Moulding plants use small take-out robots to lift round caps, sleeves and plated inserts from the mould or a nest. They need a miniature pneumatic three-jaw gripper that fits between neighbouring cavities and adds little to the arm's load. The parts are still warm, and their visible surfaces must not be marked. Some sit slightly off the gripper's axis and must not be dragged sideways.

The robot has one 3/2 valve and one 6 × 4 mm hose, which arrives from above or, at some stations, from the side. Plants stock M5 fittings. The gripper hangs in a 10.5 mm hole in a bracket up to 6 mm thick, held by M10 × 1 nuts. The area is guarded, so a part dropped when air fails is acceptable. Plants do their own repairs and want wearing pieces replaceable at a bench with ordinary tools.

The maker has CNC machining, sheet-metal work and assembly in house, and buys castings, mouldings, coatings, springs and standard pneumatic parts from regular suppliers.

| Need | Target or limit |
|---|---|
| Yearly volume | 1,000 |
| Parts | Round, 20 to 25 mm diameter, up to 0.5 mm off axis |
| Clearance around an off-axis part, jaws open | At least 1 mm |
| Part height inside the jaws | 15 mm |
| Payload at 6 bar | 0.45 kg, slow straight lift |
| Grip per jaw at 6 bar | 12 N at mid-height of the gripping face, 9 N at its lower end |
| Air | Filtered, 6 bar, 8 bar maximum; empty jaws close at 2.5 bar |
| Closing time | 0.1 s at most |
| Knock | 50 N outward on the end of one jaw, no lasting bend |
| Part temperature | Up to 80 °C |
| Envelope, without hose | 50 mm diameter, 100 mm long |
| Mass | 70 g at most |

# The design

**What the jaws must do**

The payload weighs 0.45 × 9.81 = 4.4 N. Three jaws at 9 N, with an assumed friction coefficient of 0.6, hold 3 × 9 × 0.6 = 16 N, a factor of 3.7. So the 9 N at the lower end sizes the cylinders, and the 50 N knock sizes the fingers.

**1. Fingers that swing**

Parallel jaws would hold a cylinder over its full height. But three guides, each about 12 mm long, need a body about 40 mm across and 15 mm high. Solid, that is 51 g of aluminium before stem, fingers, nuts and fittings, so even with pockets it would use up nearly all of the 70 g. I choose fingers that swing 12° on pins. The price is that the pads lean as they close, so a plain cylinder is held near their lower ends.

**2. One piston per finger**

A central piston with a wedge could give similar force, but it would link the jaws and drag an off-axis part to the centre. Three radial pistons share one pressure and move independently, so a part held in its mould or nest can stay where it stands.

Each piston pushes a finger's tail 12 mm above the pivot. The pad's middle is 18 mm below the pivot. With the finger closed 9°, the lower end of the gripping face has a lever of 27.1 mm.

An 8 mm bore gives 50.3 mm² × 0.6 MPa = 30.2 N. Take off 5.8 N for the spring, an estimated 1.5 N for the seal and 2 N for friction, and 21 N remains. At the lower end that makes 21 × 11.9 / 27.1 = 9.2 N. A 7 mm bore would leave about 6 N.

**3. Air closes, springs open**

With one air line, something else must make the return. Springs that closed the jaws would keep hold when air fails, but at the 4.1 mm lever available each would need 9 × 27.1 / 4.1 = 60 N. The soft coil chosen below gives 18 N at most, and a dropped part is acceptable, so the springs open.

The spring has 0.6 mm stainless wire and 7.5 active coils. Its rate is 70,000 × 0.6⁴ / (8 × 3³ × 7.5) = 5.6 N/mm. It gives 13 N open and 18 N shut, or about 4.3 and 6.4 N at the piston. That is at least twice the seal's estimated 2 N breakaway. At 2.5 bar the piston gives 12.6 N against 6.4 N of spring and about 2 N of seal, so the empty jaws should shut.

**4. A body from hexagon bar**

One piece of 6061-T6 forms cylinders, finger slots and mounting stem, so there are no joints between cylinders to seal. The 21 mm hexagon offers three flats for the jaws and others for a side port. In a 19 mm hexagon, the pin holes at radius 8.7 mm would break through the face.

All three bores lie at one height, which makes the fingers identical. The thinnest wall between them is 0.85 mm, and it sees equal pressure on both sides. The 1.5 mm feed holes are drilled through the open bores into the central gallery, so they need no plugs.

**5. Pistons and seals**

Acetal pistons run in the anodised bores with 0.1 mm clearance. The lands span 4.1 mm and stay in the bore over the 2.5 mm stroke. A bought NBR lip seal of 5 × 8 × 2 mm seals each. The slot is shallow beside the bore, so the lips stay about 2 mm inside unbroken wall.

The piston's nose is a crown of 4 mm radius, centred between the lands. The tail stands square to the piston at half stroke, and contact stays within 0.42 mm of the axis.

**6. Fingers that survive a knock**

An outward knock drives the piston to its floor with 50 × 27 / 12 = 113 N. The finger's weakest section is the horizontal arm above the pad, 4 mm wide and about 2.5 mm high. The bending moment is 50 × 20.8 = 1,040 N mm, which gives about 250 MPa. The tail, 1.9 mm thick above its root, comes to about the same. Reckoned as a curved bar, the 1 mm round under the arm sees about 410 MPa. 7075-T6 yields near 500 MPa. 6061-T6, near 275 MPa, would yield there.

When the jaws shut empty at 8 bar, a flat heel lands on the slot floor with about 62 N over 4 × 0.8 mm, or 19 MPa.

**7. Pads for warm, visible surfaces**

Silicone of 55 Shore A is too soft to scratch the surface and stands about 200 °C. Whether its ribs leave a print or film on warm parts must be tested; if so, the pads need a smooth face or a longer post-cure. Four moulded studs snap into each finger, so replacement needs no glue. The hollow face leaves a 29 mm circle when open. Shut empty, the lower ends reach 17.7 mm. These first pads are 2.5 mm thick. A second set, 4 mm thick for parts under 23 mm, comes in the box and leaves a 26 mm circle.

**8. Hose and bracket**

The M10 × 1 stem is 18 mm long. Two 4 mm nuts and a 6 mm bracket take 14 mm of its 15.7 mm of full thread, and let the gripper be turned before clamping. M5 ports at the top and side meet the same gallery, so barb and plug can change places. A one-way throttle in the hose, carried on the robot's arm, slows the air on its way in and lets it out freely. There are no cables.

**Making 1,000 a year**

- Body: turned and parted off hexagon bar, milled and bored at indexed positions, tumbled, anodised.
- Fingers: milled from bar, tumbled, anodised. At 3,000 a year a forging die isn't justified.
- Pads: compression moulded in two thicknesses, parting at the pad's back.
- Pistons: turned in one chucking, which keeps lands and groove concentric.
- Springs: coiled, with closed ends.
- Bought: lip seals, knurled 2 × 14 mm stainless pins, nuts, barb, plug, polyurethane washers, hose and one-way throttle.

**Assembly**

1. Wash the body and blow out its passages.
2. Fit greased seals to the pistons, lips toward the air, and push the pistons home.
3. Wet the pad studs with alcohol and press them into the fingers.
4. Stand the springs in their pockets and lay the fingers over them.
5. Press in the pins until the ram meets the spot face. The knurl then ends 1 mm short of the slot.
6. Fit plug, nuts, barb and hose.
7. Apply air only now, since the fingers retain the pistons. Test for leaks and cycle on a 25 mm gauge bar.
8. Pack the thicker pads and the throttle with the gripper.

**Service**

The plain end of each pin stands 0.7 mm proud of the body. A punch on that end drives the pin out and frees finger, pad, spring and piston.

**Check against the brief**

| Target | Verdict |
|---|---|
| Parts 20 to 25 mm, 0.5 mm off axis | Met: a jaw must reach radius 9.5 mm at worst and reaches 8.9 mm |
| Clearance 1 mm | Met with the first pads: 14.5 − 12.5 − 0.5 = 1.5 mm. To be checked on mouldings of the thicker ones: 13 − 11.5 − 0.5 = 1 mm, with nothing to spare, so 4 mm must be their upper limit |
| Off-axis part not dragged | To be tested: nothing links the jaws, but the first to touch pushes with about 9 N until the others arrive. A loose part resists with 4.4 × 0.6 = 2.6 N at most, and a light cap with far less, so the hose has a one-way throttle to keep the pressure low until all three touch; its setting must be tested on the lightest loose part and against the 0.1 s. One seal sticking at 2 N while another slides at 1.5 N, and 0.3 N more spring at the piston that travels furthest, still leave (0.5 + 0.3) × 12 / 27 = 0.36 N on the first pad, which shifts a loose cap of 60 g, so caps that light must be held by their mould or nest; whether all are is still to be asked of the buyer |
| Part height 15 mm | Met: about 19 mm |
| Payload 0.45 kg | To be tested: factor 3.7 if friction reaches 0.6 |
| 12 N at mid-height | To be tested: 21 × 11.9 / 18.7 = 13 N. The middles of the first pads close no further than 21.3 mm, or 22.3 mm off axis, and would miss smaller parts. So parts under 23 mm take the second set, 1.5 mm thicker, which brings the 22.3 down to 19.3 mm and still leaves 1 mm of clearance; it costs another mould and a change of pads. On an off-axis 20 mm part that leaves 0.34 mm for the silicone to squeeze before the heel lands, so the 12 N must be tested there, and the heel cut back if it lands first |
| 9 N at lower end | To be tested: the first pads would give about 9 N on a centred 20 mm part, but perhaps 8.8 N at the jaw that closes furthest on an off-axis one, which is too little. With the thicker pads, which such parts take, that jaw stops short of 9°, where the sum gives 9.2 N |
| Closes empty at 2.5 bar | To be tested: 12.6 N against about 8 N of spring and seal |
| 8 bar maximum | To be tested for leaks; the thinnest wall to the open air, 0.9 mm between bore and slot, spans only 4.2 mm |
| Closing 0.1 s | To be tested with the throttle, which slows the jaws: 20 ms at the intended 125 mm/s without it |
| 50 N knock | Met by calculation for the finger: 410 MPa at its worst round, against 500 MPa. The piston's acetal nose will dent, as 113 N on its 4 mm crown presses with about 230 MPa; the depth is to be tested, and a metal nose fitted if the open jaw shifts |
| 80 °C | Met: only the silicone touches the part, and the NBR seals behind it stand about 100 °C |
| Envelope | Met: 43.3 mm diameter against 50, 87.5 mm long with jaws shut against 100 |
| Mass 70 g | Met: 56 g, or 58 g with the thicker pads, estimated from volumes and without the throttle, which the arm carries |
| Bench repair | To be tested: each pressing wears the pin's seat a little |

Three weak spots stay open. At 2.5 bar the jaws shut but press with only about 2 N, so lifting must wait for 6 bar. Oil or release agent on a part cuts the friction, which must be measured: below 0.16 the full payload slips. The seal's drag is an estimate, and the grip at the lower end depends on it: above about 1.9 N, a weaker spring or wider bore is needed.

The model that follows wears the first pads, though the 21 mm collar it is shown holding takes the thicker ones in use; those differ only in their 4 mm. The throttle sits further up the hose than the short end that is drawn. Neither the thicker pads nor the throttle is in the model yet, but neither may be left out of the box, because small parts and loose ones aren't served properly without them.

design.py (build123d, millimetres) builds the pieces and their assembly, and ends with product, the parts list, where each made piece names the folder of its shop programs. Its other words: bodies: what moves as one, the first standing still; joins: how the copies of a body hold; joints: a tree, each at 0 in the pose drawn; loose: taken away before the rest moves; stops: copies that meet at the end of a range; followers: pushed along until they touch; springs: their two ends; order: each copy with the way it comes from, and how far; show: about six seconds of the product at work; stands: false if it is held, hung or bolted down; mounted: what a wall, door or bench holds; prop: only held or worked on; part_of: the larger machine; carries: the load of its use; yearly: how many are made in a year; spec: the ratings, loads, sizes and flows of such a product; drives: what moves each axis; tools: tool points with their payload.

FILE: design.py
"""Miniature pneumatic three-jaw angular gripper, size 25: single-acting, closed by air, opened by springs."""
from math import cos, pi, radians, sin, tan

from build123d import *


# Body. Heights (_Z) count from its bottom face, radii (_R) from its axis.
JAWS = 3
HEX_AF, HEX_LEN, EDGE = 21, 35, 0.25
STEM_D, STEM_PITCH, STEM_LEN, STEM_CHAMFER = 10, 1, 18, 0.7  # ISO 261 M10 x 1
RELIEF_D, RELIEF_W = 8.6, 1.6  # thread relief
STEM_TOP = HEX_LEN + STEM_LEN

# Air passages
PORT_D, PORT_PITCH, PORT_CORE = 5, 0.8, 4.2  # ISO 261 M5 air ports
PORT_THREAD, PORT_DEPTH, PORT_CHAMFER = 7.1, 8.5, 0.2
SIDE_PORT_Z, RECESS_D, RECESS_DEPTH = 30, 9, 2
GALLERY_D, GALLERY_Z = 3, 20.5
FEED_D, FEED_Z = 1.5, 21.5
DRILL_POINT = 118

# Cylinders
BORE_D, BORE_Z, MOUTH_D = 8, 19, 8.6
MOUTH_ANGLE = 30  # folds the seal's lip in
MOUTH_DEPTH = (MOUTH_D - BORE_D) / 2 / tan(radians(MOUTH_ANGLE))
RAMP_D, RAMP_Z, RAMP_DEPTH, RAMP_ROUND = 6.35, 17.8, 2.3, 1.5  # leads the lip over the slot's floor, on that side only
BORE_FLOOR_R = 2.8
PISTON_D = BORE_D - 0.1
PISTON_LEN, PISTON_CHAMFER = 6.2, 0.2  # its lands span 4.1, and stay in the bore over the whole stroke
NOSE_SLOPE, NOSE_BLEND = 12, 1.2
CROWN = 4  # centred between the lands, so that the tail's thrust doesn't cock the piston
BUMPER_D, BUMPER_LEN = 3, 0.2  # lets air behind the piston
GROOVE_D, GROOVE_AT, GROOVE_W = 5, 1, 2.2  # for a 5 x 8 x 2 pneumatic lip seal
SEAL_H, SEAL_HEEL_W, SEAL_SPAN = 2, 1.3, 1.8  # drawn free; greased, it drags an estimated 1 N vented and 2 N at breakaway
LIP_LEN, LIP_T, LIP_BEVEL = 1.1, 0.4, 0.2

# Slots, pivots and springs
SLOT_W = 4.2
SLOT_FLOOR_R, SLOT_END_Z, TAIL_FLOOR_R = 5, 12, 9.2  # shallow beside the bore, to keep the seal's track whole
PIVOT_R, PIVOT_Z = 8.7, 7
PIN_D, PIN_LEN, PIN_CHAMFER = 2, 14, 0.3
PIN_SHANK_D = PIN_D - 0.01  # h8
KNURL_D, KNURL_ROOT_D, KNURL_TEETH = 2.12, 1.9, 16
KNURL_LEN, KNURL_LEAD = 2.8, 0.5  # bites into the entry cheek only, and ends 1 short of the slot
PIN_HOLE_D = PIN_D + 0.03  # seat and eye: 0.02 to 0.03 over the shank after anodising
PIN_SPOT_D, PIN_SPOT_AT = 2.7, 6.2  # the ram lands on this spot face, which leaves the pin flush with it
PIN_LEAD_D = 2.38  # ball-milled lead-in

# Each spring gives 13 N open and 18 N shut, or 4.3 and 6.4 N at the piston: two to three times the seal's breakaway, and under 1.3 bar.
SPRING_D, SPRING_WIRE, SPRING_FREE, SPRING_COILS = 3.6, 0.6, 10.1, 7.5
SPRING_Z, POCKET_D, POCKET_FLOOR_R = 2.9, 3.8, 1.6
SEAT_R, SEAT_W, SEAT_CORNER = PIVOT_R, 4.6, 0.8  # square to the spring when gripping
SPRING_FITTED = SEAT_R - POCKET_FLOOR_R

# Finger, as it stands when open
SWING, GRIP = 12, 9  # degrees from open: shut empty, and with the pads' tips squeezed on the workpiece
ARM_W, HUB = 4, 2.3
TIP_R, TIP_Z, TIP_ROUND = 10.2, 20.5, 0.4
BACK_R, CREASE_Z = 12.3, 10
CRANK_Z, CRANK_ROUND, KNEE_Z, KNEE_ROUND = 2.3, 3, 1.7, 1.2
UNDER_Z, UNDER_ROUND, NECK_ROUND = -0.5, 1, 0.8
HEEL_H = 0.8  # closing stop: a flat that lies on the slot floor when shut, under 20 MPa at 8 bar
TAIL_OFFSET, TAIL_ROOT = 1.6, 5.5  # the face that the piston pushes, from the pivot
TAIL_LEAN = SWING / 2  # square to the piston at half stroke
PADDLE_R, PADDLE_TOP, PADDLE_W, PADDLE_H, PADDLE_T = 20.5, -1.5, 14, 18.5, 3.5
PADDLE_END = PADDLE_TOP - PADDLE_H
STUD_ACROSS, STUD_ALONG, STUD_Z, SOCKET_D = 6.8, 8.5, -11.3, 5
STUD_HOLE_D, STUD_LEAD, SOCKET_DEPTH = 4, 0.4, 1.7  # countersunk on the pad's side; the socket ends in the drill's cone

# Pad
PAD_H, PAD_T, PAD_ROUND, PAD_BEVEL = 18, 2.5, 0.6, 0.5
PAD_R, PAD_Z = PADDLE_R - PADDLE_T, PADDLE_END + PAD_H / 2
PAD_HOLLOW = PAD_R - PAD_T
RIB_GROOVES, RIB_PITCH, RIB_GAP, RIB_H = 14, 1.2, 0.6, 0.25
HEAD_D, HEAD_TIP_D, STUD_LEN = 4.6, 3, 3.3
STUD_D, HEAD_RIM, STUD_ROUND = 3.9, 0.3, 0.4  # only the narrow rim, 15% over the hole, has to fold back on the way in
STUD_STRETCH = 0.1  # short necks pull the pad flat

# Fittings
HEX_LAND, HEX_TURNED = 0.96, 0.99  # end face over the flats; turned diameter over the sharp corners
NUT_AF, NUT_H, NUT_GAP = 14, 4, 0.8
WASHER_D, WASHER_BORE, WASHER_T, WASHER_ROUND = 8.5, 5, 1.2, 0.5
WASHER_FREE = 1.4  # squeezed 14% by a quarter turn past finger tight
SHANK_LEN, SHANK_CHAMFER, BARB_BORE = 7, 0.5, 2.5  # 5.8 of the shank is in the port
BARB_AF, BARB_HEX_H, BARB_LEN = 7, 2.7, 8.7
BARB_TIP_D, BARB_NECK_D, RIDGE_D, RIDGE_PITCH, RIDGE_LAND = 3.7, 4.2, 5.1, 3.5, 0.6  # for 6 x 4 hose
PLUG_AF, PLUG_H, PLUG_SLOT_W, PLUG_SLOT_DEPTH = 7, 2.4, 1.4, 1.1
HOSE_FOOT_D, HOSE_D, HOSE_BULGE_D, HOSE_BORE, HOSE_LEN = 6.6, 7.2, 7.6, 4.8, 8.2  # the end of the supply hose, as stretched

# Workpiece: a pipe reducer, from its nipple up
NIPPLE_D, NIPPLE_LEN = 9, 5
SHOULDER_D, SHOULDER_H = 18, 2
REDUCER_AF, REDUCER_HEX_H = 22, 5.5
COLLAR_D, COLLAR_H, COLLAR_BORE, REDUCER_CHAMFER = 21, 5, 18, 0.5
NIPPLE_BORE, COLLAR_DEPTH = 5, 8

BODY_HEIGHT = 33.5
RELEASE = 10  # travel that takes the workpiece out of the open jaws
JAW_ANGLES = [-90 + k * 360 / JAWS for k in range(JAWS)]
NUT_ANGLES, BARB_ANGLE, PLUG_ANGLE, REDUCER_ANGLE = (32, 20), 20, 28, 15

ON_BASE = (Align.CENTER, Align.CENTER, Align.MIN)


def point_length(d):
    """Length of a twist drill's point."""
    return d / 2 / tan(radians(DRILL_POINT / 2))


def from_pivot(r, z):
    return r - PIVOT_R, z - PIVOT_Z


def swung(x, z, angle):
    """A point of the finger, from its pivot, after closing by that angle."""
    c, s = cos(radians(angle)), sin(radians(angle))
    return x * c + z * s, z * c - x * s


def stroke(angle):
    """How far the piston stands off its floor at that finger angle."""
    lean = radians(angle - TAIL_LEAN)
    crown_centre = PIVOT_R + (TAIL_OFFSET - CROWN + (BORE_Z - PIVOT_Z) * sin(lean)) / cos(lean)
    return crown_centre + CROWN - PISTON_LEN - BORE_FLOOR_R


def heel(z):
    """The point of the open finger at that height, from its pivot, that meets the slot floor when shut."""
    floor, drop = from_pivot(SLOT_FLOOR_R, z)
    return (floor - drop * sin(radians(SWING))) / cos(radians(SWING)), drop


def port_outline(face):
    """Half section of a tapped air port, as (radius, height) from its mouth down."""
    return [(0, face), (PORT_D / 2 + PORT_CHAMFER, face), (PORT_D / 2, face - PORT_CHAMFER), (PORT_D / 2, face - PORT_THREAD),
            (PORT_CORE / 2, face - PORT_THREAD), (PORT_CORE / 2, face - PORT_DEPTH), (0, face - PORT_DEPTH - point_length(PORT_CORE))]


def hexagon(af, height):
    """A spanner hexagon on z = 0, its corners chamfered at 30 degrees."""
    corner = af / 2 / cos(radians(30))
    land, rim = HEX_LAND * af / 2, HEX_TURNED * corner
    fall = (corner - land) * tan(radians(30))
    with BuildPart(mode=Mode.PRIVATE) as head:
        with BuildSketch(Plane.XZ):
            Polygon((0, 0), (land, 0), (rim, fall), (rim, height - fall), (land, height), (0, height), align=None)
        revolve(axis=Axis.Z)
        with BuildSketch():
            RegularPolygon(corner, 6)
        extrude(amount=height, mode=Mode.INTERSECT)
    return head.part


def make_body():
    flat = HEX_AF / 2
    with BuildPart() as body:
        with BuildSketch() as section:
            RegularPolygon(flat, 6, major_radius=False, rotation=30)
            chamfer(section.vertices(), EDGE)
        extrude(amount=HEX_LEN)
        chamfer(body.edges().filter_by(Plane.XY), EDGE)

        # Stem
        with BuildSketch(Plane.XZ):
            Polygon((0, HEX_LEN), (RELIEF_D / 2, HEX_LEN), (RELIEF_D / 2, HEX_LEN + RELIEF_W), (STEM_D / 2, HEX_LEN + RELIEF_W),
                    (STEM_D / 2, STEM_TOP - STEM_CHAMFER), (STEM_D / 2 - STEM_CHAMFER, STEM_TOP), (0, STEM_TOP), align=None)
        revolve(axis=Axis.Z)

        # Top port and central gallery
        with BuildSketch(Plane.XZ):
            Polygon(*port_outline(STEM_TOP), align=None)
            Polygon((0, STEM_TOP), (GALLERY_D / 2, STEM_TOP), (GALLERY_D / 2, GALLERY_Z), (0, GALLERY_Z - point_length(GALLERY_D)), align=None)
        revolve(axis=Axis.Z, mode=Mode.SUBTRACT)

        # Side port in its recess
        with BuildSketch(Plane.YZ.offset(-flat)):
            with Locations((0, SIDE_PORT_Z)):
                Circle(RECESS_D / 2)
        extrude(amount=RECESS_DEPTH, mode=Mode.SUBTRACT)
        with BuildSketch(Plane.XY.offset(SIDE_PORT_Z)):
            Polygon(*[(-along, r) for r, along in port_outline(flat - RECESS_DEPTH)], align=None)
        revolve(axis=Axis((0, 0, SIDE_PORT_Z), (1, 0, 0)), mode=Mode.SUBTRACT)

        for k in range(JAWS):
            radial = Plane.YZ.rotated((0, 0, k * 360 / JAWS))
            across = Plane.XZ.rotated((0, 0, k * 360 / JAWS))

            # Ramp for the seal, where the slot meets the bore
            with BuildSketch(across) as ramp:
                with Locations((flat, RAMP_Z)):
                    Rectangle(RAMP_DEPTH, RAMP_D / 2, align=(Align.MAX, Align.MIN))
                fillet(ramp.vertices().group_by(Axis.Y)[-1].sort_by(Axis.X)[0], RAMP_ROUND)
            revolve(axis=Axis((0, 0, RAMP_Z), radial.z_dir), mode=Mode.SUBTRACT)

            # Cylinder bore with its mouth, feed hole and spring pocket
            with Locations(radial.offset(flat)):
                with Locations((0, BORE_Z)):
                    CounterSinkHole(BORE_D / 2, MOUTH_D / 2, flat - BORE_FLOOR_R, 2 * MOUTH_ANGLE)
                with Locations((0, FEED_Z)):
                    Hole(FEED_D / 2, flat)
                with Locations((0, SPRING_Z)):
                    Hole(POCKET_D / 2, flat - POCKET_FLOOR_R)

            # Finger slot, in two depths
            for floor, end in ((TAIL_FLOOR_R, BORE_Z), (SLOT_FLOOR_R, SLOT_END_Z)):
                with BuildSketch(radial.offset(floor)):
                    SlotCenterToCenter(2 * end, SLOT_W, rotation=90)
                extrude(amount=flat - floor, mode=Mode.SUBTRACT)

            # Pin seat, with a spot face and a lead-in where the pin enters the slanted face
            with BuildSketch(across):
                with Locations((PIVOT_R, PIVOT_Z)):
                    Circle(PIN_HOLE_D / 2)
            extrude(amount=flat, both=True, mode=Mode.SUBTRACT)
            with Locations(across.offset(-PIN_SPOT_AT)), Locations((PIVOT_R, PIVOT_Z)):
                Cylinder(PIN_SPOT_D / 2, flat, align=(Align.CENTER, Align.CENTER, Align.MAX), mode=Mode.SUBTRACT)
                Sphere(PIN_LEAD_D / 2, mode=Mode.SUBTRACT)
    return body.part


def finger_profile(fine=True):
    """Side view of the finger about its pivot: x outward, y up. fine: with the spring seat and the round under the crank."""
    tip = TIP_Z - PIVOT_Z
    tail_tip = ((TAIL_OFFSET - tip * sin(radians(TAIL_LEAN))) / cos(radians(TAIL_LEAN)), tip)
    tail_root = swung(TAIL_OFFSET, TAIL_ROOT, -TAIL_LEAN)
    seat_top, seat_bottom = (swung(*from_pivot(SEAT_R, SPRING_Z + side * SEAT_W / 2), -GRIP) for side in (1, -1))
    seat = [((-HUB, seat_top[1]), 0), (seat_top, SEAT_CORNER), (seat_bottom, SEAT_CORNER)]
    corners = [
        (tail_tip, TIP_ROUND),
        (tail_root, CRANK_ROUND),
        ((-HUB, HUB / 2), HUB),
        *(seat if fine else seat[:1]),
        (heel(UNDER_Z + HEEL_H), 0),
        (heel(UNDER_Z), 0),
        (from_pivot(PAD_R, UNDER_Z), UNDER_ROUND if fine else 0),
        (from_pivot(PAD_R, PADDLE_END), 0),
        (from_pivot(PADDLE_R, PADDLE_END), 0),
        (from_pivot(PADDLE_R, KNEE_Z), KNEE_ROUND),
        (from_pivot(BACK_R, CRANK_Z), CRANK_ROUND),
        (from_pivot(BACK_R, CREASE_Z), 0),
        (from_pivot(TIP_R, TIP_Z), TIP_ROUND),
    ]
    with BuildSketch(mode=Mode.PRIVATE) as profile:
        Polygon(*[at for at, _ in corners], align=None)
        for at, radius in corners:
            if radius:
                fillet(profile.vertices().sort_by_distance((*at, 0))[0], radius)
    return profile.sketch


def make_finger():
    profile = finger_profile()
    face, middle = from_pivot(PADDLE_R, STUD_Z)
    with BuildPart() as finger:
        with BuildSketch(Plane.XZ):
            add(profile)
        extrude(amount=PADDLE_W / 2, both=True)

        # The arm is thinned from both sides above the paddle
        with BuildSketch(Plane.YZ):
            with Locations((ARM_W / 2, PADDLE_TOP - PIVOT_Z)):
                RectangleRounded(PADDLE_W, HEX_LEN, NECK_ROUND, align=Align.MIN)
            mirror(about=Plane.YZ)
        extrude(amount=PADDLE_R, both=True, mode=Mode.SUBTRACT)

        # Pivot eye, with a lead-in for the pin
        with Locations(Plane.ZX.offset(ARM_W / 2)):
            CounterSinkHole(PIN_HOLE_D / 2, PIN_HOLE_D / 2 + PIN_CHAMFER, ARM_W, 90)

        # Sockets for the pad's studs, with a lead-in on the pad's side
        with Locations(Plane.YZ.offset(face)), Locations((0, middle)), GridLocations(STUD_ACROSS, STUD_ALONG, 2, 2):
            Cylinder(SOCKET_D / 2, 2 * SOCKET_DEPTH, mode=Mode.SUBTRACT)
            with Locations((0, 0, -SOCKET_DEPTH)):
                CounterSinkHole(STUD_HOLE_D / 2, SOCKET_D / 2, PADDLE_T, DRILL_POINT)
            with Locations((0, 0, -PADDLE_T)):
                Cone(STUD_HOLE_D / 2 + STUD_LEAD, STUD_HOLE_D / 2, STUD_LEAD, align=ON_BASE, mode=Mode.SUBTRACT)
    return finger.part


def pad_stud():
    """A stud on z = 0: a neck with round roots and a tapered head, whose back fits the socket's cone."""
    cone_tip = PADDLE_T - SOCKET_DEPTH - point_length(SOCKET_D) - STUD_STRETCH
    neck, rim = cone_tip + point_length(STUD_D), cone_tip + point_length(HEAD_D)
    with BuildPart(mode=Mode.PRIVATE) as stud:
        with BuildSketch(Plane.XZ) as section:
            Polygon((0, -STUD_ROUND), (SOCKET_D / 2, -STUD_ROUND), (SOCKET_D / 2, 0), (STUD_D / 2, 0), (STUD_D / 2, neck), (HEAD_D / 2, rim),
                    (HEAD_D / 2, rim + HEAD_RIM), (HEAD_TIP_D / 2, STUD_LEN), (0, STUD_LEN), align=None)
            fillet([section.vertices().sort_by_distance((STUD_D / 2, z, 0))[0] for z in (0, neck)], STUD_ROUND)
        revolve(axis=Axis.Z)
    return stud.part


def make_pad():
    stud = pad_stud()
    with BuildPart() as pad:
        with BuildSketch() as section:
            Rectangle(PAD_R, PADDLE_W, align=(Align.MAX, Align.CENTER))
            with Locations((-PAD_R, 0)):
                Circle(PAD_HOLLOW, mode=Mode.SUBTRACT)
            fillet(section.vertices().group_by(Axis.X)[0], PAD_ROUND)
        extrude(amount=PAD_H / 2, both=True)

        # Grooves between the gripping ribs, and the bevels of both ends
        with BuildSketch(Plane.XZ):
            with Locations((-PAD_R - PAD_HOLLOW, 0)), GridLocations(0, RIB_PITCH, 1, RIB_GROOVES):
                Polygon((-RIB_H, 0), (RIB_H / 2, -0.75 * RIB_GAP), (RIB_H / 2, 0.75 * RIB_GAP), align=None)
            with Locations((-PAD_R - PAD_HOLLOW, 0)), GridLocations(0, PAD_H, 1, 2):
                RegularPolygon(PAD_BEVEL, 4)
        revolve(axis=Axis((-PAD_R, 0, 0), (0, 0, 1)), mode=Mode.SUBTRACT)

        # Studs
        with Locations(Plane.YZ), Locations((0, STUD_Z - PAD_Z)), GridLocations(STUD_ACROSS, STUD_ALONG, 2, 2):
            add(stud)
    return pad.part


def piston_profile():
    """Half section of the piston: x is the radius, y runs from the back to the nose."""
    rim, slope = PISTON_D / 2, radians(NOSE_SLOPE)
    crown_r, crown_z = CROWN * sin(slope), PISTON_LEN - CROWN * (1 - cos(slope))
    with BuildSketch(mode=Mode.PRIVATE) as profile:
        with BuildLine():
            Polyline((0, PISTON_LEN), (0, BUMPER_LEN), (rim, BUMPER_LEN), (rim, crown_z - (rim - crown_r) * tan(slope)), (crown_r, crown_z))
            RadiusArc((0, PISTON_LEN), (crown_r, crown_z), CROWN)
        make_face()
        fillet(profile.vertices().group_by(Axis.X)[-1].sort_by(Axis.Y)[-1], NOSE_BLEND)
        chamfer(profile.vertices().group_by(Axis.X)[-1].sort_by(Axis.Y)[0], PISTON_CHAMFER)
        Rectangle(BUMPER_D / 2, BUMPER_LEN, align=Align.MIN)
        with Locations((GROOVE_D / 2, GROOVE_AT)):
            Rectangle(PISTON_D, GROOVE_W, align=Align.MIN, mode=Mode.SUBTRACT)
    return profile.sketch


def make_piston():
    profile = piston_profile()
    with BuildPart() as piston:
        revolve(Plane.XZ * profile.face(), axis=Axis.Z)
    return piston.part


def make_lip_seal():
    middle, lip, heel_side = (GROOVE_D + BORE_D) / 4, SEAL_SPAN / 2, SEAL_HEEL_W / 2
    with BuildPart() as seal:
        # Two lips on z = 0, which face the air
        with BuildSketch(Plane.XZ):
            with Locations((middle, 0)):
                Polygon((0, LIP_LEN), (heel_side - LIP_T, LIP_LEN), (lip - LIP_T, 0), (lip - LIP_BEVEL, 0), (lip, LIP_BEVEL),
                        (heel_side, LIP_LEN), (heel_side, SEAL_H), (0, SEAL_H), align=None)
            mirror(about=Plane.YZ.offset(middle))
        revolve(axis=Axis.Z)
    return seal.part


def make_pivot_pin():
    end = PIN_CHAMFER + KNURL_LEN
    with BuildPart() as pin:
        # Straight knurl at the driven end, tapered where it enters
        with BuildSketch(Plane.XY.offset(PIN_CHAMFER)):
            crests = PolarLocations(KNURL_D / 2, KNURL_TEETH).local_locations
            roots = PolarLocations(KNURL_ROOT_D / 2, KNURL_TEETH, 180 / KNURL_TEETH).local_locations
            Polygon(*[place.position for tooth in zip(crests, roots) for place in tooth], align=None)
        extrude(amount=KNURL_LEN)
        with BuildSketch(Plane.XZ):
            Polygon((KNURL_ROOT_D / 2, end), (KNURL_D / 2, end - KNURL_LEAD), (KNURL_D, end), align=None)
        revolve(axis=Axis.Z, mode=Mode.SUBTRACT)

        # Shank
        with BuildSketch(Plane.XZ) as shank:
            Rectangle(PIN_SHANK_D / 2, PIN_LEN, align=Align.MIN)
            chamfer(shank.vertices().group_by(Axis.X)[-1], PIN_CHAMFER)
        revolve(axis=Axis.Z)
    return pin.part


def make_return_spring():
    with BuildPart() as spring:
        with BuildSketch():
            Circle(SPRING_D / 2)
            Circle(SPRING_D / 2 - SPRING_WIRE, mode=Mode.SUBTRACT)
        extrude(amount=SPRING_FITTED)
    return spring.part


def make_stem_nut():
    blank = hexagon(NUT_AF, NUT_H)
    with BuildPart() as nut:
        add(blank)
        Hole(STEM_D / 2)
    return nut.part


def make_sealing_washer():
    with BuildPart() as washer:
        Cylinder(WASHER_D / 2, WASHER_FREE)
        fillet(washer.edges().filter_by(GeomType.CIRCLE), WASHER_ROUND)
        Hole(WASHER_BORE / 2)
    return washer.part


def port_fitting(af, height):
    """A hexagon on z = 0 with an M5 shank below."""
    head = hexagon(af, height)
    with BuildPart(mode=Mode.PRIVATE) as fitting:
        with BuildSketch():
            Circle(PORT_D / 2)
        extrude(amount=-SHANK_LEN)
        chamfer(fitting.edges().sort_by(Axis.Z)[0], SHANK_CHAMFER)
        add(head)
    return fitting.part


def make_hose_barb():
    blank = port_fitting(BARB_AF, BARB_HEX_H)
    top = BARB_HEX_H + BARB_LEN
    with BuildPart() as barb:
        add(blank)
        with BuildSketch(Plane.XZ):
            Rectangle(BARB_NECK_D / 2, top - RIDGE_PITCH, align=Align.MIN)
            for k, end_d in enumerate((BARB_TIP_D, BARB_NECK_D), 1):
                with Locations((0, top - k * RIDGE_PITCH)):
                    Polygon((0, 0), (RIDGE_D / 2, 0), (RIDGE_D / 2, RIDGE_LAND), (end_d / 2, RIDGE_PITCH), (0, RIDGE_PITCH), align=None)
        revolve(axis=Axis.Z)
        Hole(BARB_BORE / 2)
    return barb.part


def make_port_plug():
    blank = port_fitting(PLUG_AF, PLUG_H)
    with BuildPart() as plug:
        add(blank)
        with BuildSketch(Plane.XY.offset(PLUG_H)):
            Rectangle(2 * PLUG_AF, PLUG_SLOT_W)
        extrude(amount=-PLUG_SLOT_DEPTH, mode=Mode.SUBTRACT)
    return plug.part


def make_hose_end():
    ridge = BARB_LEN - 2 * RIDGE_PITCH + RIDGE_LAND / 2
    with BuildPart() as hose:
        with BuildSketch(Plane.XZ):
            with BuildLine():
                Polyline((HOSE_D / 2, HOSE_LEN), (HOSE_BORE / 2, HOSE_LEN), (HOSE_BORE / 2, 0), (HOSE_FOOT_D / 2, 0))
                Spline((HOSE_FOOT_D / 2, 0), (HOSE_BULGE_D / 2, ridge), (HOSE_D / 2, ridge + RIDGE_PITCH / 2),
                       (HOSE_BULGE_D / 2, ridge + RIDGE_PITCH), (HOSE_D / 2, HOSE_LEN), tangents=((0, 1), (0, 1)))
            make_face()
        revolve(axis=Axis.Z)
    return hose.part


def make_workpiece():
    blank = hexagon(REDUCER_AF, REDUCER_HEX_H)
    with BuildPart() as reducer:
        Cylinder(NIPPLE_D / 2, NIPPLE_LEN, align=ON_BASE)
        with Locations((0, 0, NIPPLE_LEN)):
            Cone(SHOULDER_D / 2, COLLAR_D / 2, SHOULDER_H, align=ON_BASE)
        with Locations((0, 0, NIPPLE_LEN + SHOULDER_H)):
            add(blank)
            Cylinder(COLLAR_D / 2, REDUCER_HEX_H + COLLAR_H, align=ON_BASE)
        ends = reducer.edges().sort_by(Axis.Z)
        chamfer([ends[0], ends[-1]], REDUCER_CHAMFER)
        with Locations(reducer.faces().sort_by(Axis.Z)[-1]):
            CounterSinkHole(COLLAR_BORE / 2, COLLAR_BORE / 2 + REDUCER_CHAMFER, COLLAR_DEPTH, 90)
        Hole(NIPPLE_BORE / 2)
    return reducer.part


# Places. Each jaw's frame has x outward and y along its pin.
BASE = Pos(0, 0, BODY_HEIGHT)
JAW = [BASE * Rot(0, 0, angle) for angle in JAW_ANGLES]
BODY = JAW[1]
FINGER = [jaw * Pos(PIVOT_R, 0, PIVOT_Z) * Rot(0, GRIP, 0) for jaw in JAW]
PISTON = [jaw * Pos(BORE_FLOOR_R + stroke(GRIP), 0, BORE_Z) * Rot(0, 90, 0) for jaw in JAW]
TOP_PORT = BASE * Pos(0, 0, STEM_TOP)
SIDE_PORT = BODY * Plane((RECESS_DEPTH - HEX_AF / 2, 0, SIDE_PORT_Z), x_dir=(0, -1, 0), z_dir=(-1, 0, 0)).location

if __name__ == "__main__":
    finger, pad, piston, seal = make_finger(), make_pad(), make_piston(), make_lip_seal()
    pin, spring, nut, washer = make_pivot_pin(), make_return_spring(), make_stem_nut(), make_sealing_washer()
    assembly = Compound(children=[
        BODY * make_body(),  # Body-1
        *[place * finger for place in FINGER],  # Finger
        *[place * Pos(PAD_R - PIVOT_R, 0, PAD_Z - PIVOT_Z) * pad for place in FINGER],  # Pad
        *[place * piston for place in PISTON],  # Piston
        *[place * Pos(0, 0, GROOVE_AT + GROOVE_W - SEAL_H) * seal for place in PISTON],  # Lip seal
        *[jaw * Pos(PIVOT_R, PIN_SPOT_AT, PIVOT_Z) * Rot(90, 0, 0) * pin for jaw in JAW],  # Pivot pin
        *[jaw * Pos(POCKET_FLOOR_R, 0, SPRING_Z) * Rot(0, 90, 0) * spring for jaw in JAW],  # Return spring
        *[BASE * Pos(0, 0, HEX_LEN + NUT_GAP + k * (NUT_H + NUT_GAP)) * Rot(0, 0, angle) * nut for k, angle in enumerate(NUT_ANGLES)],  # Stem nut
        *[port * Pos(0, 0, WASHER_T / 2) * washer for port in (TOP_PORT, SIDE_PORT)],  # Sealing washer
        TOP_PORT * Pos(0, 0, WASHER_T) * Rot(0, 0, BARB_ANGLE) * make_hose_barb(),  # Hose barb-1
        SIDE_PORT * Pos(0, 0, WASHER_T) * Rot(0, 0, PLUG_ANGLE) * make_port_plug(),  # Port plug-1
        TOP_PORT * Pos(0, 0, WASHER_T + BARB_HEX_H) * make_hose_end(),  # Hose end-1
        Rot(0, 0, REDUCER_ANGLE) * make_workpiece(),  # Workpiece-1
    ])


def at(frame, r, z):
    return list((frame * Pos(r, 0, z)).position)


def outward(frame):
    return list(frame.x_axis.direction)


def inward(frame):
    return list(-frame.x_axis.direction)


def along_pin(frame):
    return list(frame.y_axis.direction)


def pistons(travel):
    return {f"piston {n}": travel for n, _ in NUMBERED}


NUMBERED = list(enumerate(JAW, 1))
OPEN, SHUT = stroke(0) - stroke(GRIP), stroke(SWING) - stroke(GRIP)
RATED_BAR, PEAK_BAR = 6, 8
PAYLOAD_KG, KNOCK_NEWTONS = 0.45, 50
PAD_RATINGS = {PAD_Z: 12, PADDLE_END + PAD_BEVEL: 9}  # newtons where the part bears: at the pad's middle, and at its tip
GRIP_MOMENT = max(-newtons * swung(*from_pivot(PAD_HOLLOW, z), GRIP)[1] for z, newtons in PAD_RATINGS.items())
NEWTONS_PER_BAR = 0.1 * pi * BORE_D ** 2 / 4

product = {
    "name": "Miniature pneumatic three-jaw gripper, size 25",
    "yearly": 1000,
    "pieces": {
        "Body": {"folder": "body", "material": "aluminium 6061-T6", "finish": "#857873 anodised aluminium"},
        "Finger": {"folder": "finger", "material": "aluminium 7075-T6", "finish": "#857873 anodised aluminium"},
        "Pad": {"folder": "pad", "material": "silicone", "finish": "#1f2fb4 rubber"},
        "Piston": {"folder": "piston", "material": "acetal (POM)", "finish": "white plastic"},
        "Return spring": {"folder": "return_spring", "material": "stainless spring steel 301", "finish": "stainless steel"},
        "Lip seal": {"bought": f"miniature pneumatic Y-ring lip seal {GROOVE_D} x {BORE_D} x {SEAL_H}, 70 Shore A", "material": "rubber NBR", "finish": "black rubber"},
        "Pivot pin": {"bought": f"knurled-end hinge pin {PIN_D} x {PIN_LEN}", "material": "stainless steel 303", "finish": "stainless steel"},
        "Stem nut": {"bought": "thin hexagon nut M10 x 1, 14 across flats, nickel-plated", "material": "steel", "finish": "nickel",
                     "threads": [{"male": False, "d": STEM_D, "pitch": STEM_PITCH, "from": [0, 0, 0], "to": [0, 0, NUT_H]}]},
        "Sealing washer": {"bought": "hard polyurethane sealing washer M5, 60 Shore D", "material": "TPU", "finish": "#c8323c plastic"},
        "Hose barb": {"bought": "straight barb fitting M5 for 6 x 4 hose, nickel-plated, thread precoated with locker", "material": "brass", "finish": "nickel",
                      "threads": [{"male": True, "d": PORT_D, "pitch": PORT_PITCH, "from": [0, 0, 0], "to": [0, 0, -SHANK_LEN]}]},
        "Port plug": {"bought": "slotted hexagon blanking plug M5, nickel-plated, thread precoated with locker", "material": "brass", "finish": "nickel",
                      "threads": [{"male": True, "d": PORT_D, "pitch": PORT_PITCH, "from": [0, 0, 0], "to": [0, 0, -SHANK_LEN]}]},
        "Hose end": {"bought": "clear polyurethane air hose 6 x 4", "material": "TPU", "finish": "clear"},
        "Workpiece": {"bought": "pipe reducer, nickel-plated", "material": "brass", "finish": "nickel", "prop": True},
    },
    "bodies": {
        "body": ["Body-1"],
        **{f"piston {n}": [f"Piston-{n}", f"Lip seal-{n}"] for n, _ in NUMBERED},
        **{f"finger {n}": [f"Finger-{n}", f"Pad-{n}"] for n, _ in NUMBERED},
        "workpiece": ["Workpiece-1"],
    },
    "joins": [
        *[[f"Pivot pin-{n}", "Body-1", "press"] for n, _ in NUMBERED],
        *[[f"Pad-{n}", f"Finger-{n}", "snap"] for n, _ in NUMBERED],
        ["Hose end-1", "Hose barb-1", "press"],  # stretched over two ridges
    ],
    "joints": [
        *[{"name": f"piston {n}", "type": "slide", "on": "body", "moves": f"piston {n}", "at": at(jaw, BORE_FLOOR_R + PISTON_LEN / 2, BORE_Z),
           "axis": outward(jaw), "range": [OPEN, SHUT]} for n, jaw in NUMBERED],
        *[{"name": f"finger {n}", "type": "hinge", "on": "body", "moves": f"finger {n}", "at": at(jaw, PIVOT_R, PIVOT_Z),
           "axis": along_pin(jaw), "range": [-GRIP, SWING - GRIP]} for n, jaw in NUMBERED],
        {"name": "release", "type": "slide", "on": "body", "moves": "workpiece", "at": [0, 0, 0], "axis": [0, 0, -1],
         "range": [0, RELEASE], "loose": True},
    ],
    "followers": [{"joint": f"finger {n}", "between": [f"Finger-{n}", f"Piston-{n}"], "toward": -1} for n, _ in NUMBERED],
    "stops": [
        *[{"joint": f"piston {n}", "at": OPEN, "between": [f"Piston-{n}", "Body-1"]} for n, _ in NUMBERED],
        # The tail stops the piston once the finger's heel is on the slot floor
        *[{"joint": f"piston {n}", "at": SHUT, "between": [f"Piston-{n}", f"Finger-{n}"]} for n, _ in NUMBERED],
        *[{"joint": f"finger {n}", "at": SWING - GRIP, "between": [f"Finger-{n}", "Body-1"]} for n, _ in NUMBERED],
    ],
    "springs": [{"copy": f"Return spring-{n}", "from": ["body", at(jaw, POCKET_FLOOR_R, SPRING_Z)], "to": [f"finger {n}", at(jaw, SEAT_R, SPRING_Z)]}
                for n, jaw in NUMBERED],
    # Supply: filtered air at 6 bar (8 at most; 2.5 shuts the empty jaws), from the robot's 3/2 valve through barb, gallery and feed holes
    # to all three bores. Nothing is electric.
    "drives": [{"joint": f"piston {n}", "by": ["Body-1", f"Piston-{n}"], "rated": round(RATED_BAR * NEWTONS_PER_BAR),
                "peak": round(PEAK_BAR * NEWTONS_PER_BAR), "speed": 125} for n, _ in NUMBERED],
    "tools": [{"on": "Body-1", "at": at(BASE, 0, PAD_Z), "payload_kg": PAYLOAD_KG}],  # the load hangs by friction between the three pads
    "carries": [{"on": [f"Pad-{n}" for n, _ in NUMBERED], "newtons": round(9.81 * PAYLOAD_KG, 1)}],
    "order": [
        {"put": ["Body-1"]},
        *[step for (n, jaw), place in zip(NUMBERED, FINGER) for step in (
            {"group": f"sealed piston {n}", "steps": [{"put": [f"Piston-{n}"]}, {"put": [f"Lip seal-{n}"], "from": inward(jaw), "travel": 8}]},
            {"put": [f"@sealed piston {n}"], "from": outward(jaw), "travel": 12},
            {"put": [f"Return spring-{n}"], "from": outward(jaw), "travel": 12},
            # The studs go in wet with alcohol, under a ram curved like the pad; the pin goes in until its ram lands on the spot face
            {"group": f"padded finger {n}", "steps": [{"put": [f"Finger-{n}"]}, {"put": [f"Pad-{n}"], "from": inward(place), "travel": 6}]},
            {"put": [f"@padded finger {n}"], "from": outward(jaw), "travel": 12},
            {"put": [f"Pivot pin-{n}"], "from": along_pin(jaw), "travel": 20})],
        {"put": ["Sealing washer-2"], "from": list(SIDE_PORT.z_axis.direction), "travel": 6},
        {"put": ["Port plug-1"], "from": list(SIDE_PORT.z_axis.direction), "travel": 10},
        *[{"put": [copy], "from": [0, 0, 1], "travel": 20} for copy in ("Stem nut-1", "Stem nut-2", "Sealing washer-1", "Hose barb-1", "Hose end-1")],
        {"put": ["Workpiece-1"], "from": [0, 0, -1], "travel": RELEASE},
    ],
    "show": [
        {"move": pistons(OPEN), "seconds": 0.8},
        {"move": {"release": RELEASE}, "seconds": 0.9},
        {"move": pistons(SHUT), "seconds": 1},
        {"move": pistons(OPEN), "seconds": 1},
        {"move": {"release": 0}, "seconds": 1.2},
        {"move": pistons(0), "seconds": 1.1},
    ],
    "stands": False,
    "mounted": ["Body-1"],  # by its stem, in a bracket that the two nuts clamp
    "part_of": "take-out robot of an injection moulding machine",
    "spec": {
        "grams": 56,
        "mates": [["Body-1", "M10x1"], ["Body-1", "M5"]],
        "loads": [{"in": "Body-1", "bar": PEAK_BAR},
                  {"on": "Finger-1", "newtons": KNOCK_NEWTONS, "way": outward(JAW[0]), "at": at(FINGER[0], *from_pivot(PAD_R, PADDLE_END))}],
        "work": [{"drive": f"piston {n}", "by": "fluid", "out": f"finger {n}", "travel": SWING, "newtons": round(GRIP_MOMENT),
                  "rated": round(RATED_BAR * NEWTONS_PER_BAR)} for n, _ in NUMBERED],
        "flows": [{"of": "air", "bar": RATED_BAR, "in": at(TOP_PORT, 0, BARB_HEX_H + BARB_LEN), "out": at(jaw, BORE_FLOOR_R + stroke(GRIP) / 2, FEED_Z),
                   "bore": 1} for jaw in JAW],
    },
}
